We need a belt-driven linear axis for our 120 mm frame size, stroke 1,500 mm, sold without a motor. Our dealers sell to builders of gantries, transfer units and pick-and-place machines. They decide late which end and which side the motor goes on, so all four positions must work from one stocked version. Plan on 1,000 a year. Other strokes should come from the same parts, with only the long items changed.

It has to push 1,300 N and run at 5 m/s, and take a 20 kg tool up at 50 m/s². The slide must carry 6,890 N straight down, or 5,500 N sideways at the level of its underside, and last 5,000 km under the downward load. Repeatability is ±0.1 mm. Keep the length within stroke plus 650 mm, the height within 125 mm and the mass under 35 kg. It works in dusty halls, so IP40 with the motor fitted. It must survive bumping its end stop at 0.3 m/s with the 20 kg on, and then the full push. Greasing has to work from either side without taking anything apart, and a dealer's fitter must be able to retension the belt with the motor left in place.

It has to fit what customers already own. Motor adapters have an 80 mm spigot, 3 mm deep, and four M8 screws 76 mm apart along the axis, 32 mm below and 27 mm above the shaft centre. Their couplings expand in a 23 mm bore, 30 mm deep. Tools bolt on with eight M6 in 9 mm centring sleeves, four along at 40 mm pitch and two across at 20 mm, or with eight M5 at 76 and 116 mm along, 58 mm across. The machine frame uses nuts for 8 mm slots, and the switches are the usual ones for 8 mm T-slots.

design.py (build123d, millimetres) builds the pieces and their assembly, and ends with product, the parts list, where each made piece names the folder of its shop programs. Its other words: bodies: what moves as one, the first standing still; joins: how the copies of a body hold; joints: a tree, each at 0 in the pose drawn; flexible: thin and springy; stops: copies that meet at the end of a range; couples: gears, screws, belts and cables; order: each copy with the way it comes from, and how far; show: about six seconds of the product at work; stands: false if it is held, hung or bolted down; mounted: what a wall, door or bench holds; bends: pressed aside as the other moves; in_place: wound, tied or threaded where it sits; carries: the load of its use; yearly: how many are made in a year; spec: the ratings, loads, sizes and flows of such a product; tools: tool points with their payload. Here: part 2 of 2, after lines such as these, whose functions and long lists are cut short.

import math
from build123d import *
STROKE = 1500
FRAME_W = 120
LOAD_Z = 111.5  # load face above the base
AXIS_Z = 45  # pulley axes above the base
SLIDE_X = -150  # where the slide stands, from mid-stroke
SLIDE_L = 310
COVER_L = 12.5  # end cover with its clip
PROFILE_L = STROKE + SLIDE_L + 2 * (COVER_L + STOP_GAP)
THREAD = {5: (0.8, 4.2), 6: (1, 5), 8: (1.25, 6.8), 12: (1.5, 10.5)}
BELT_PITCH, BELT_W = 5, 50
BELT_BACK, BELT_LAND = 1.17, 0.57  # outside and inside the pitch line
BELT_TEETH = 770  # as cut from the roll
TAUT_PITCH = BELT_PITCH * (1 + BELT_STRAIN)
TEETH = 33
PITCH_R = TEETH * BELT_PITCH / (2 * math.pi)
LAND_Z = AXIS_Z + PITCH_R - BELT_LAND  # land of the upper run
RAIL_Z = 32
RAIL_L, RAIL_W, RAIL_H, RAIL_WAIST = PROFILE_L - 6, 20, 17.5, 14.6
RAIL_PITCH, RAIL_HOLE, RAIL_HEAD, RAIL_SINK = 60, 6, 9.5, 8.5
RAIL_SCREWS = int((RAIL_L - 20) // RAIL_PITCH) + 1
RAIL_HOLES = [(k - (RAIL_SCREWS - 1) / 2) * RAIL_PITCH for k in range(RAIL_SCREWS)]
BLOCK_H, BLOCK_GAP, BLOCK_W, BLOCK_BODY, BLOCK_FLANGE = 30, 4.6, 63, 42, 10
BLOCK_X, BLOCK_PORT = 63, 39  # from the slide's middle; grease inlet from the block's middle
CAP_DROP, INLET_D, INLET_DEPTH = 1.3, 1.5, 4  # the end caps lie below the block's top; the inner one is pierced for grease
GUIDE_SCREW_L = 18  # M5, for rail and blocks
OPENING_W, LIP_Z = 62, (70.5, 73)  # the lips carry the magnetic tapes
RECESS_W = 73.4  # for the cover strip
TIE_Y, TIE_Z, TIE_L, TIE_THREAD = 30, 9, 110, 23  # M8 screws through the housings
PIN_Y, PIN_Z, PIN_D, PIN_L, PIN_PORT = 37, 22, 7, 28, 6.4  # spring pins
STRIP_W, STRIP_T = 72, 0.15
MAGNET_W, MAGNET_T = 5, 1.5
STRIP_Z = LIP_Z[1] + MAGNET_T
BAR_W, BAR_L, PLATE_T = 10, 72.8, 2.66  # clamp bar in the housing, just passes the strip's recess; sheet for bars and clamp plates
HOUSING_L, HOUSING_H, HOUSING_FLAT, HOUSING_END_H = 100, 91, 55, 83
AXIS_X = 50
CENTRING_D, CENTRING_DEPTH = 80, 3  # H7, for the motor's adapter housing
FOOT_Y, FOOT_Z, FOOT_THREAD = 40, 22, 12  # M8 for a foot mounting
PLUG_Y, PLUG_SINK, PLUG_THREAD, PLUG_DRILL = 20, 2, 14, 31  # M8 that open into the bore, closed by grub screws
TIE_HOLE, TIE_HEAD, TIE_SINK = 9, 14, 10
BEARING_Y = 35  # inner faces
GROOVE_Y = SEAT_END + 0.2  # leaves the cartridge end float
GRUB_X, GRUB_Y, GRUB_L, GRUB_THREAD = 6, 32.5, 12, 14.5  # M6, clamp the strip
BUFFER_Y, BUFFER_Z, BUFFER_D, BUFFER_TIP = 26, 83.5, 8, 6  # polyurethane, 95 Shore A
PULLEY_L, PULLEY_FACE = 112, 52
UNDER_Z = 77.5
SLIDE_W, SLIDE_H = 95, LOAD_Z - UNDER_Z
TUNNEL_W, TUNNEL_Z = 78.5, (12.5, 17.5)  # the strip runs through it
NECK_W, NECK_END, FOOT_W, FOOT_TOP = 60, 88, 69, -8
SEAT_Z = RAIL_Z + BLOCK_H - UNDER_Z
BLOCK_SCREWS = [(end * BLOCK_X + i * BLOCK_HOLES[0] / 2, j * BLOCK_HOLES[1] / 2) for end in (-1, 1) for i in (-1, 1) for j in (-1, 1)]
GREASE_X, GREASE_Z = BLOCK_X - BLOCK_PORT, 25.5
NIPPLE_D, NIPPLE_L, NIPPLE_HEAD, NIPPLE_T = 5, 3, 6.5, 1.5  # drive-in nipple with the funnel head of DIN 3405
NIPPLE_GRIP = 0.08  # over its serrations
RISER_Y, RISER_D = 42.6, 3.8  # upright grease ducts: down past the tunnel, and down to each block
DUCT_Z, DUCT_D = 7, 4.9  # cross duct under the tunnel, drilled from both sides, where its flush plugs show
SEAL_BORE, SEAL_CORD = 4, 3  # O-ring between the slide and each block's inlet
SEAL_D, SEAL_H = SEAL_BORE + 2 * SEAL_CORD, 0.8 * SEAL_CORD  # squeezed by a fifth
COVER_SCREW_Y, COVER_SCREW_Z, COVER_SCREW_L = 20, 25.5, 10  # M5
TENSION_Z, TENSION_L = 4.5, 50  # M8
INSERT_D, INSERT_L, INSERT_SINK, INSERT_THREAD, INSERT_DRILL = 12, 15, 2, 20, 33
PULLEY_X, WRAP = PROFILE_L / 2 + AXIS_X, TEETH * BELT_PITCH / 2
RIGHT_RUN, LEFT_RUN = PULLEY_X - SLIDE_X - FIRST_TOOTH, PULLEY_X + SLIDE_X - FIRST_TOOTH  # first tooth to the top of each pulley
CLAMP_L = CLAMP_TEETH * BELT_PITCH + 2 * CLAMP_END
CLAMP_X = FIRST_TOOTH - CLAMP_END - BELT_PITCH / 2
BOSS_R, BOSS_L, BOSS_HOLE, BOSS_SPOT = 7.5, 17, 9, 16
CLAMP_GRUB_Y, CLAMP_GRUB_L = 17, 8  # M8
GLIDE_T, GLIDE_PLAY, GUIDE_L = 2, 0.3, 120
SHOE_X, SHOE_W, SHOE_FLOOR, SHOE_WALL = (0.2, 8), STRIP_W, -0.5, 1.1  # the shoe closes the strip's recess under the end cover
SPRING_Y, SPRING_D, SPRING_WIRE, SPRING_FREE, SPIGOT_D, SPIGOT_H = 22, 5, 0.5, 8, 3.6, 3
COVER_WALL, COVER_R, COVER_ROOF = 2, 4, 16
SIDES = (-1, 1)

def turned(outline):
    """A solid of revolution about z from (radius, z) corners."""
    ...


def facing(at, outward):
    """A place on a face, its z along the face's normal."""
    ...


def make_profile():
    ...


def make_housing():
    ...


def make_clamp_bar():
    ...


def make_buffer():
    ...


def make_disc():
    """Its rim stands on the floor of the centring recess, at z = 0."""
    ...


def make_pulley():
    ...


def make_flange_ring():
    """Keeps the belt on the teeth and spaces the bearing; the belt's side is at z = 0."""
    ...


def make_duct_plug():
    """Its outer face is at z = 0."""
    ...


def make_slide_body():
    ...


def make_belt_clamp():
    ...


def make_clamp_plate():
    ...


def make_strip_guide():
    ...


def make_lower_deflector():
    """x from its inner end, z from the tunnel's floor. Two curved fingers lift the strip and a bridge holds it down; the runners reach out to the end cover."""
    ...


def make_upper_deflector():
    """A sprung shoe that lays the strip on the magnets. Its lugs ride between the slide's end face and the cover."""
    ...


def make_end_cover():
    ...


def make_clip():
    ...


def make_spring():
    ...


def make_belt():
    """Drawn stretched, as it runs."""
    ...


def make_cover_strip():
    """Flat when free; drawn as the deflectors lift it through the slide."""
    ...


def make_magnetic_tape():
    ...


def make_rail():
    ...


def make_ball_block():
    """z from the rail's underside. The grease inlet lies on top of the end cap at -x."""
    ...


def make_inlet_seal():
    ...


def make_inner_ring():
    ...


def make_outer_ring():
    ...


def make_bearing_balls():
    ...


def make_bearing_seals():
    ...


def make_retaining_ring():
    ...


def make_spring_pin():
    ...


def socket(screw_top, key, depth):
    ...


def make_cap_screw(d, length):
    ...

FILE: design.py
def make_grub_screw(d, length):
    tip = min(0.6, 0.12 * d)
    with BuildPart() as screw:
        add(turned([(0, -length), (d / 2 - tip, -length), (d / 2, tip - length), (d / 2, 0), (0, 0)]))
        add(socket(0, d / 2, 0.39 * length), mode=Mode.SUBTRACT)
    return screw.part


def make_cover_screw():
    with BuildPart() as screw:
        add(turned([(0, -COVER_SCREW_L), (1.9, -COVER_SCREW_L), (2.5, 0.6 - COVER_SCREW_L), (2.5, 0), (4.75, 0), (4.75, 0.4), (4.3, 1.1), (3.3, 2.1), (1.9, 2.75), (0, 2.75)]))
        add(socket(2.75, 3, 1.65), mode=Mode.SUBTRACT)
    return screw.part


def make_insert():
    return turned([(4, 0), (INSERT_D / 2, 0), (INSERT_D / 2, -INSERT_L), (4, -INSERT_L)])


def make_grease_nipple():
    shank = (NIPPLE_D + NIPPLE_GRIP) / 2
    return turned([(0.8, -NIPPLE_L), (NIPPLE_D / 2 - 0.3, -NIPPLE_L), (shank, 0.5 - NIPPLE_L), (shank, 0), (NIPPLE_HEAD / 2, 0),
                   (NIPPLE_HEAD / 2, NIPPLE_T), (NIPPLE_HEAD / 2 - 0.6, NIPPLE_T), (0.8, 0)])


# ---------------------------------------------------------------- assembly

if __name__ == "__main__":
    # -1 is at the right end, -2 at the left; the two ends are alike, turned half round
    housings = [Location((PROFILE_L / 2, 0, 0)), Location((-PROFILE_L / 2, 0, 0), (0, 0, 180))]
    axles = [at * Location((AXIS_X, 0, AXIS_Z), (90, 0, 0)) for at in housings]  # z points to the retaining ring
    journals = [at * Rot(turn, 0, 0) for at in axles for turn in (0, 180)]
    meshed = [math.degrees((run + WRAP / 2) % TAUT_PITCH / PITCH_R) for run in (RIGHT_RUN, LEFT_RUN)]
    slide = Location((SLIDE_X, 0, UNDER_Z))
    ends = [slide, slide * Rot(0, 0, 180)]
    clamps = [at * Pos(CLAMP_X, 0, LAND_Z - UNDER_Z) for at in ends]
    covers = [at * Pos(SLIDE_L / 2, 0, 0) for at in ends]
    riser_mouths = [facing((GREASE_X, side * RISER_Y, 0), (0, 0, -1)) for side in SIDES]
    duct_mouths = [facing((GREASE_X, side * SLIDE_W / 2, DUCT_Z), (0, side, 0)) for side in SIDES]
    outward, inward = Rot(0, 90, 0), Rot(0, -90, 0)
    belt_t = BELT_LAND + BELT_BACK

    housing, pulley, flange_ring, disc, buffer = make_housing(), make_pulley(), make_flange_ring(), make_disc(), make_buffer()
    inner_ring, outer_ring, balls, seals, retaining_ring = make_inner_ring(), make_outer_ring(), make_bearing_balls(), make_bearing_seals(), make_retaining_ring()
    tape, bar, pin, block, insert, nipple = make_magnetic_tape(), make_clamp_bar(), make_spring_pin(), make_ball_block(), make_insert(), make_grease_nipple()
    clamp, plate, lower, upper = make_belt_clamp(), make_clamp_plate(), make_lower_deflector(), make_upper_deflector()
    cover, clip, spring, cover_screw = make_end_cover(), make_clip(), make_spring(), make_cover_screw()
    guide_screw, tie_screw, tension_screw = make_cap_screw(5, GUIDE_SCREW_L), make_cap_screw(8, TIE_L), make_cap_screw(8, TENSION_L)
    strip_grub, clamp_grub, duct_plug, inlet_seal = make_grub_screw(6, GRUB_L), make_grub_screw(8, CLAMP_GRUB_L), make_duct_plug(), make_inlet_seal()

    assembly = Compound(children=[
        Location() * make_profile(),  # Profile-1
        Pos(0, 0, RAIL_Z) * make_rail(),  # Guide rail-1
        *[Pos(x, 0, RAIL_Z + RAIL_H - RAIL_SINK) * guide_screw for x in RAIL_HOLES],  # Rail screw
        *[Pos(0, side * (RECESS_W - MAGNET_W - 0.6) / 2, LIP_Z[1]) * tape for side in SIDES],  # Magnetic tape
        Pos(0, 0, STRIP_Z) * make_cover_strip(),  # Cover strip-1
        Pos(0, 0, AXIS_Z) * make_belt(),  # Toothed belt-1
        *[at * housing for at in housings],  # End housing
        *[at * Pos(HOUSING_L - TIE_SINK, side * TIE_Y, TIE_Z) * outward * tie_screw for at in housings for side in SIDES],  # Housing screw
        *[at * Pos(0, side * PIN_Y, PIN_Z) * outward * Rot(0, 0, 90) * pin for at in housings for side in SIDES],  # Spring pin
        *[at * Pos(HOUSING_L - PLUG_SINK, side * PLUG_Y, FOOT_Z) * outward * clamp_grub for at in housings for side in SIDES],  # Housing plug
        *[at * Pos(0, side * BUFFER_Y, BUFFER_Z) * inward * buffer for at in housings for side in SIDES],  # Buffer
        *[at * Pos(GRUB_X, 0, STRIP_Z + STRIP_T) * bar for at in housings],  # Strip clamp bar
        *[at * Pos(GRUB_X, side * GRUB_Y, STRIP_Z + STRIP_T + PLATE_T + GRUB_L) * strip_grub for at in housings for side in SIDES],  # Strip grub screw
        *[at * Rot(0, 0, turn) * pulley for at, turn in zip(axles, meshed)],  # Pulley
        *[at * Pos(0, 0, PULLEY_FACE / 2) * flange_ring for at in journals],  # Flange ring
        *[at * Pos(0, 0, BEARING_Y) * inner_ring for at in journals],  # Bearing inner ring
        *[at * Pos(0, 0, BEARING_Y) * outer_ring for at in journals],  # Bearing outer ring
        *[at * Pos(0, 0, BEARING_Y) * balls for at in journals],  # Bearing balls
        *[at * Pos(0, 0, BEARING_Y) * seals for at in journals],  # Bearing seals
        *[at * Pos(0, 0, GROOVE_Y) * retaining_ring for at in axles],  # Retaining ring
        *[at * Pos(0, 0, FRAME_W / 2 - CENTRING_DEPTH) * disc for at in journals[1:]],  # Sealing disc
        slide * make_slide_body(),  # Slide body-1
        *[at * Pos(BLOCK_X, 0, RAIL_Z - UNDER_Z) * block for at in ends],  # Ball block
        *[slide * Location((x, y, SEAT_Z - BLOCK_FLANGE), (180, 0, 0)) * guide_screw for x, y in BLOCK_SCREWS],  # Block screw
        *[at * facing((GREASE_X, side * (SLIDE_W / 2 - NIPPLE_T), GREASE_Z), (0, side, 0)) * nipple for at in ends for side in SIDES],  # Grease nipple
        *[at * mouth * duct_plug for mouths in (riser_mouths, duct_mouths) for at in ends for mouth in mouths],  # Duct plug
        *[at * Pos(GREASE_X, 0, SEAT_Z - CAP_DROP + SEAL_H / 2) * inlet_seal for at in ends],  # Inlet seal
        *[at * Pos(NECK_END - INSERT_SINK, 0, TENSION_Z) * outward * insert for at in ends],  # Locking insert
        *[at * clamp for at in clamps],  # Belt clamp
        *[at * Pos(0, 0, belt_t) * plate for at in clamps],  # Clamp plate
        *[at * Pos(CLAMP_L / 2, side * CLAMP_GRUB_Y, belt_t + PLATE_T + CLAMP_GRUB_L) * clamp_grub for at in clamps for side in SIDES],  # Clamp grub screw
        *[at * Pos(CLAMP_X + BOSS_L, 0, TENSION_Z) * outward * tension_screw for at in ends],  # Tension screw
        slide * Pos(0, 0, TUNNEL_Z[0]) * make_strip_guide(),  # Strip guide-1
        *[at * Pos(GUIDE_L / 2, 0, TUNNEL_Z[0]) * lower for at in ends],  # Lower deflector
        *[at * upper for at in covers],  # Upper deflector
        *[at * Pos(sum(SHOE_X) / 2, side * SPRING_Y, SHOE_FLOOR) * spring for at in covers for side in SIDES],  # Shoe spring
        *[at * cover for at in covers],  # End cover
        *[at * Pos(COVER_WALL, side * COVER_SCREW_Y, COVER_SCREW_Z) * outward * cover_screw for at in covers for side in SIDES],  # Cover screw
        *[at * clip for at in covers],  # Clip
    ])


def copies(piece, *numbers):
    return [f"{piece}-{n}" for n in numbers]


def first(piece, count):
    return copies(piece, *range(1, count + 1))


def cartridge(n):
    """Flange rings and bearings go on the pulley from both ends; the cartridge then slides into its housing."""
    ring_side = [0, -1, 0] if n == 1 else [0, 1, 0]
    steps = [{"put": [f"Pulley-{n}"]}]
    for k, way in ((2 * n - 1, ring_side), (2 * n, [-v for v in ring_side])):
        steps += [{"put": [f"Flange ring-{k}"], "from": way, "travel": 35},
                  {"put": [f"Bearing {part}-{k}" for part in ("inner ring", "outer ring", "balls", "seals")], "from": way, "travel": 25}]
    return [{"group": f"cartridge {n}", "steps": steps},
            {"group": f"end {n}", "steps": [
                {"put": [f"End housing-{n}"]},
                {"put": [f"@cartridge {n}"], "from": ring_side, "travel": 120},
                {"put": [f"Retaining ring-{n}"], "from": ring_side, "travel": 12},
                {"put": copies("Spring pin", 2 * n - 1, 2 * n) + copies("Buffer", 2 * n - 1, 2 * n), "from": [ring_side[1], 0, 0], "travel": 16},
                {"put": copies("Housing plug", 2 * n - 1, 2 * n), "from": [-ring_side[1], 0, 0], "travel": 12}]}]


def at_both_ends(steps):
    """steps(n, pair, out) for the right end and then the left."""
    return [step for n, out in ((1, [1, 0, 0]), (2, [-1, 0, 0])) for step in steps(n, (2 * n - 1, 2 * n), out)]


UP, DOWN = [0, 0, 1], [0, 0, -1]
GUIDE = f"profile rail and carriage 20, long flanged, {RAIL_L:.0f} long, 21.2 kN"
BEARING = "deep-groove ball bearing 6009-2RS, 45 x 75 x 16"
LEFT_STOP, RIGHT_STOP = -STROKE / 2 - SLIDE_X, STROKE / 2 - SLIDE_X
FEED = TEETH * BELT_PITCH / 360  # mm a degree

product = {
    "name": "Toothed-belt linear axis with ball guide, 120 mm frame, 1500 mm stroke",
    "yearly": 1000,
    "pieces": {
        "Profile": {"folder": "profile", "material": "aluminium 6063-T6", "finish": "anodised aluminium"},
        "End housing": {"folder": "end_housing", "material": "aluminium 6061-T6", "finish": "anodised aluminium"},
        "Slide body": {"folder": "slide_body", "material": "aluminium 6063-T6", "finish": "anodised aluminium"},
        "Pulley": {"folder": "pulley", "material": "stainless steel 303", "finish": "stainless steel"},
        "Flange ring": {"folder": "flange_ring", "material": "aluminium 6061-T6", "finish": "anodised aluminium"},
        # The clamp is of the casting grade CA-40 (GX20Cr14), which the foundry delivers tempered
        "Belt clamp": {"folder": "belt_clamp", "material": "stainless steel 420", "finish": "stainless steel"},
        "Clamp plate": {"folder": "clamp_plate", "material": "spring steel", "finish": "zinc steel"},
        "Strip clamp bar": {"folder": "strip_clamp_bar", "material": "stainless steel 304", "finish": "stainless steel"},
        "Strip guide": {"folder": "strip_guide", "material": "acetal (POM)", "finish": "white plastic"},
        "Lower deflector": {"folder": "lower_deflector", "material": "acetal (POM)", "finish": "white plastic"},
        "Upper deflector": {"folder": "upper_deflector", "material": "acetal (POM)", "finish": "black plastic"},
        "Shoe spring": {"folder": "shoe_spring", "material": "stainless steel 304", "finish": "stainless steel"},
        "End cover": {"folder": "end_cover", "material": "PA6-GF30", "finish": "#2a2b2d plastic"},
        "Clip": {"folder": "clip", "material": "PC-ABS", "finish": "#1e8fdc plastic"},
        "Sealing disc": {"folder": "sealing_disc", "material": "PC-ABS", "finish": "#303032 plastic"},
        "Buffer": {"folder": "buffer", "material": "TPU", "finish": "black rubber"},
        "Duct plug": {"folder": "duct_plug", "material": "aluminium 6061-T6", "finish": "anodised aluminium"},
        "Guide rail": {"bought": GUIDE, "material": "bearing steel", "finish": "ground steel", "grams": round(2.21 * RAIL_L)},
        "Ball block": {"bought": GUIDE, "material": "bearing steel", "finish": "ground steel", "grams": 520},
        "Toothed belt": {"bought": f"timing belt round-tooth 5 mm, 50 wide, open, {BELT_TEETH * BELT_PITCH} long", "material": "rubber", "finish": "black rubber", "grams": 620},
        "Cover strip": {"bought": "hardened magnetic stainless sealing strip 72 x 0.15, slit and edge-rounded, from the roll", "material": "stainless steel 420", "finish": "stainless steel", "grams": 160, "flexible": True},
        "Magnetic tape": {"bought": "self-adhesive magnetic tape 5 x 1.5, from the roll", "material": "bonded ferrite magnet", "finish": "black rubber", "grams": 51},
        "Bearing inner ring": {"bought": BEARING, "material": "bearing steel", "finish": "ground steel", "grams": 85},
        "Bearing outer ring": {"bought": BEARING, "material": "bearing steel", "finish": "ground steel", "grams": 114},
        "Bearing balls": {"bought": BEARING, "material": "bearing steel", "finish": "ground steel", "grams": 40},
        "Bearing seals": {"bought": BEARING, "material": "rubber", "finish": "black rubber", "grams": 6},
        "Retaining ring": {"bought": "bore circlip DIN 472 75 x 2.5, groove 78 x 2.65", "material": "spring steel", "finish": "blackened spring steel", "grams": 21},
        "Spring pin": {"bought": "slotted spring pin DIN 7346 7 x 28, light duty", "material": "spring steel", "finish": "oiled spring steel", "grams": 3},
        "Locking insert": {"bought": "screw-locking threaded insert M8, outside M12 x 1.5, 15 long", "material": "stainless steel", "finish": "stainless steel", "grams": 6,
                           "threads": [{"male": male, "d": d, "pitch": THREAD[d][0], "from": [0, 0, 0], "to": [0, 0, -INSERT_L]} for male, d in ((True, INSERT_D), (False, 8))]},
        "Grease nipple": {"bought": "drive-in funnel grease nipple, serrated 5 mm shank", "material": "steel", "finish": "zinc steel", "grams": 0.6},
        "Inlet seal": {"bought": f"ORING {SEAL_BORE}x{SEAL_CORD}", "material": "rubber NBR"},
        # The housing screws cross the bearing bore, so they are tightened to 11 N m only (7 kN).
        # All screws but the tension screws and the strip's grub screws go in with medium threadlocker.
        "Rail screw": {"bought": f"ISO4762 M5x{GUIDE_SCREW_L}"},
        "Block screw": {"bought": f"ISO4762 M5x{GUIDE_SCREW_L}"},
        "Housing screw": {"bought": f"ISO4762 M8x{TIE_L}", "finish": "zinc steel"},
        "Tension screw": {"bought": f"ISO4762 M8x{TENSION_L}"},
        "Cover screw": {"bought": f"ISO7380 M5x{COVER_SCREW_L}", "finish": "stainless steel"},
        "Strip grub screw": {"bought": f"ISO4026 M6x{GRUB_L}", "finish": "zinc steel"},
        "Clamp grub screw": {"bought": f"ISO4026 M8x{CLAMP_GRUB_L}"},
        "Housing plug": {"bought": f"ISO4026 M8x{CLAMP_GRUB_L}", "finish": "zinc steel"},
    },
    "bodies": {
        "frame": ["Profile-1"],
        "slide": ["Slide body-1", "Strip guide-1", *first("Block screw", 8), *first("Duct plug", 8),
                  *[c for piece in ("Grease nipple", "Clamp grub screw", "Shoe spring", "Cover screw") for c in first(piece, 4)],
                  *[c for piece in ("Ball block", "Inlet seal", "Locking insert", "Belt clamp", "Clamp plate", "Tension screw", "Lower deflector", "Upper deflector", "End cover", "Clip") for c in first(piece, 2)]],
        "drive pulley": ["Pulley-1", *copies("Flange ring", 1, 2), *copies("Bearing inner ring", 1, 2)],
        "return pulley": ["Pulley-2", *copies("Flange ring", 3, 4), *copies("Bearing inner ring", 3, 4)],
    },
    "joins": [
        ["Guide rail-1", "Profile-1", "glue"],
        *[[tape, "Profile-1", "glue"] for tape in first("Magnetic tape", 2)],
        # Between its clamped ends the tapes hold the strip down too: its martensitic stainless steel is magnetic
        *[[pin, "Profile-1", "press"] for pin in first("Spring pin", 4)],
        *[[f"{piece}-{k}", f"End housing-{(k + 1) // 2}", "press"] for piece in ("Spring pin", "Buffer") for k in (1, 2, 3, 4)],
        *[[f"Bearing inner ring-{k}", f"Pulley-{(k + 1) // 2}", "press"] for k in (1, 2, 3, 4)],
        *[[f"Retaining ring-{n}", f"End housing-{n}", "snap"] for n in (1, 2)],
        *[[f"Sealing disc-{k}", f"End housing-{k // 2 + 1}", "press"] for k in (1, 2, 3)],
        *[[copy, "Slide body-1", "press"] for copy in first("Grease nipple", 4) + first("Duct plug", 8)],
        *[[f"Clip-{n}", f"End cover-{n}", "snap"] for n in (1, 2)],
    ],
    "joints": [
        {"name": "drive pulley", "type": "hinge", "on": "frame", "moves": "drive pulley", "at": [PULLEY_X, 0, AXIS_Z], "axis": [0, 1, 0], "range": [LEFT_STOP / FEED, RIGHT_STOP / FEED]},
        {"name": "return pulley", "type": "hinge", "on": "frame", "moves": "return pulley", "at": [-PULLEY_X, 0, AXIS_Z], "axis": [0, 1, 0]},
        {"name": "slide", "type": "slide", "on": "frame", "moves": "slide", "at": [SLIDE_X, 0, RAIL_Z + BLOCK_H], "axis": [1, 0, 0], "range": [LEFT_STOP, RIGHT_STOP]},
    ],
    "stops": [
        {"joint": "slide", "at": RIGHT_STOP, "between": ["Clip-1", "Buffer-1"]},
        {"joint": "slide", "at": LEFT_STOP, "between": ["Clip-2", "Buffer-3"]},
    ],
    "couples": [
        {"follows": "slide", "drive": "drive pulley", "ratio": FEED, "between": ["Belt clamp-1", "Pulley-1"], "belt": "Toothed belt-1"},
        {"follows": "return pulley", "drive": "drive pulley", "between": ["Pulley-2", "Pulley-1"], "belt": "Toothed belt-1"},
    ],
    # The deflectors lift the strip by 17.5 mm and lay it down again, a wave that runs along it
    "bends": [["Cover strip-1", piece] for piece in ("Strip guide-1", *first("Lower deflector", 2), *first("Upper deflector", 2))],
    # The axis is sold bare: motor, brake, encoder, switches and their cables are the user's, so it has no drives and no cables.
    "tools": [{"on": "Slide body-1", "at": [SLIDE_X, 0, LOAD_Z], "payload_kg": 20}],  # what 1300 N speeds up at 50 m/s2, beside slide and pulleys
    "order": [
        {"put": ["Profile-1"]},
        {"put": ["Guide rail-1"], "from": UP, "travel": 50},
        {"put": first("Rail screw", RAIL_SCREWS), "from": UP, "travel": 60},
        {"put": first("Magnetic tape", 2), "from": UP, "travel": 10},
        {"group": "slide", "steps": [
            {"put": ["Slide body-1"]},
            {"put": copies("Grease nipple", 1, 4) + copies("Duct plug", 5, 8), "from": [0, -1, 0], "travel": 8},
            {"put": copies("Grease nipple", 2, 3) + copies("Duct plug", 6, 7), "from": [0, 1, 0], "travel": 8},
            {"put": first("Duct plug", 4) + first("Inlet seal", 2), "from": DOWN, "travel": 25},
            *at_both_ends(lambda n, pair, out: [{"put": [f"Locking insert-{n}"], "from": out, "travel": 90}]),
            {"put": first("Ball block", 2), "from": DOWN, "travel": 10},
            {"put": first("Block screw", 8), "from": DOWN, "travel": 35},
            {"put": ["Strip guide-1"], "from": [1, 0, 0], "travel": 220}]},
        {"put": ["@slide"], "from": [-1, 0, 0], "travel": PROFILE_L / 2 + SLIDE_X + SLIDE_L / 2 + 10},
        *cartridge(1),
        *cartridge(2),
        # The belt is pushed through the channel while both ends of the profile are open. Each end is fed round its
        # pulley, by turning this, while the housing is still loose; the housings then go on as the belt is drawn in.
        {"put": ["Toothed belt-1"], "in_place": "threaded"},
        *at_both_ends(lambda n, pair, out: [
            {"put": [f"@end {n}"], "from": out, "travel": 30},
            {"put": copies("Housing screw", *pair), "from": out, "travel": TIE_L + 15}]),
        *at_both_ends(lambda n, pair, out: [
            {"group": f"clamp {n}", "steps": [
                {"put": [f"Belt clamp-{n}"]},
                {"put": [f"Clamp plate-{n}"], "from": [-v for v in out], "travel": 35},
                {"put": copies("Clamp grub screw", *pair), "from": UP, "travel": 12}]},
            {"put": [f"@clamp {n}"], "from": out, "travel": 70},
            {"put": [f"Tension screw-{n}"], "from": out, "travel": 100},
            {"put": [f"Lower deflector-{n}"], "from": out, "travel": 100}]),
        {"put": ["Cover strip-1"], "in_place": "threaded"},
        *at_both_ends(lambda n, pair, out: [
            {"put": [f"Strip clamp bar-{n}"], "from": [-v for v in out], "travel": 20},
            {"put": copies("Strip grub screw", *pair), "from": UP, "travel": 16},
            {"group": f"cover {n}", "steps": [
                {"group": f"shoe {n}", "steps": [{"put": [f"Upper deflector-{n}"]}, {"put": copies("Shoe spring", *pair), "from": UP, "travel": 10}]},
                {"put": [f"End cover-{n}"]},
                {"put": [f"@shoe {n}"], "from": [-v for v in out], "travel": 25}]},
            {"put": [f"@cover {n}"], "from": out, "travel": 20},
            {"put": copies("Cover screw", *pair), "from": out, "travel": 20},
            {"put": [f"Clip-{n}"], "from": out, "travel": 15}]),
        {"put": copies("Sealing disc", 1, 2), "from": [0, 1, 0], "travel": 8},
        {"put": ["Sealing disc-3"], "from": [0, -1, 0], "travel": 8},
    ],
    "show": [{"move": {"drive pulley": x / FEED}, "seconds": seconds} for x, seconds in ((RIGHT_STOP - 10, 1.6), (LEFT_STOP + 10, 2.2), (400, 1.4), (0, 0.8))],
    "carries": [{"on": ["Slide body-1"], "newtons": 6890}],
    "stands": False,
    "mounted": ["Profile-1"],
    "spec": {
        "size": [PROFILE_L + 2 * HOUSING_L, FRAME_W, LOAD_Z],
        "grams": 31600,
        "ip": 40,
        "work": [{"drive": "drive pulley", "by": "motor", "out": "slide", "travel": STROKE, "newtons": 1300, "rated": 34100}],
        "loads": [
            {"on": "Slide body-1", "newtons": 5500, "way": [0, 1, 0], "at": [SLIDE_X, 0, UNDER_Z]},
            {"joint": "drive pulley", "newton_metres": 34.1},
            {"on": "End cover-1", "newtons": 650, "way": [-1, 0, 0], "at": [SLIDE_X + SLIDE_L / 2 + COVER_L - 2, BUFFER_Y, BUFFER_Z]},  # one buffer's share of the feed force
        ],
    },
}
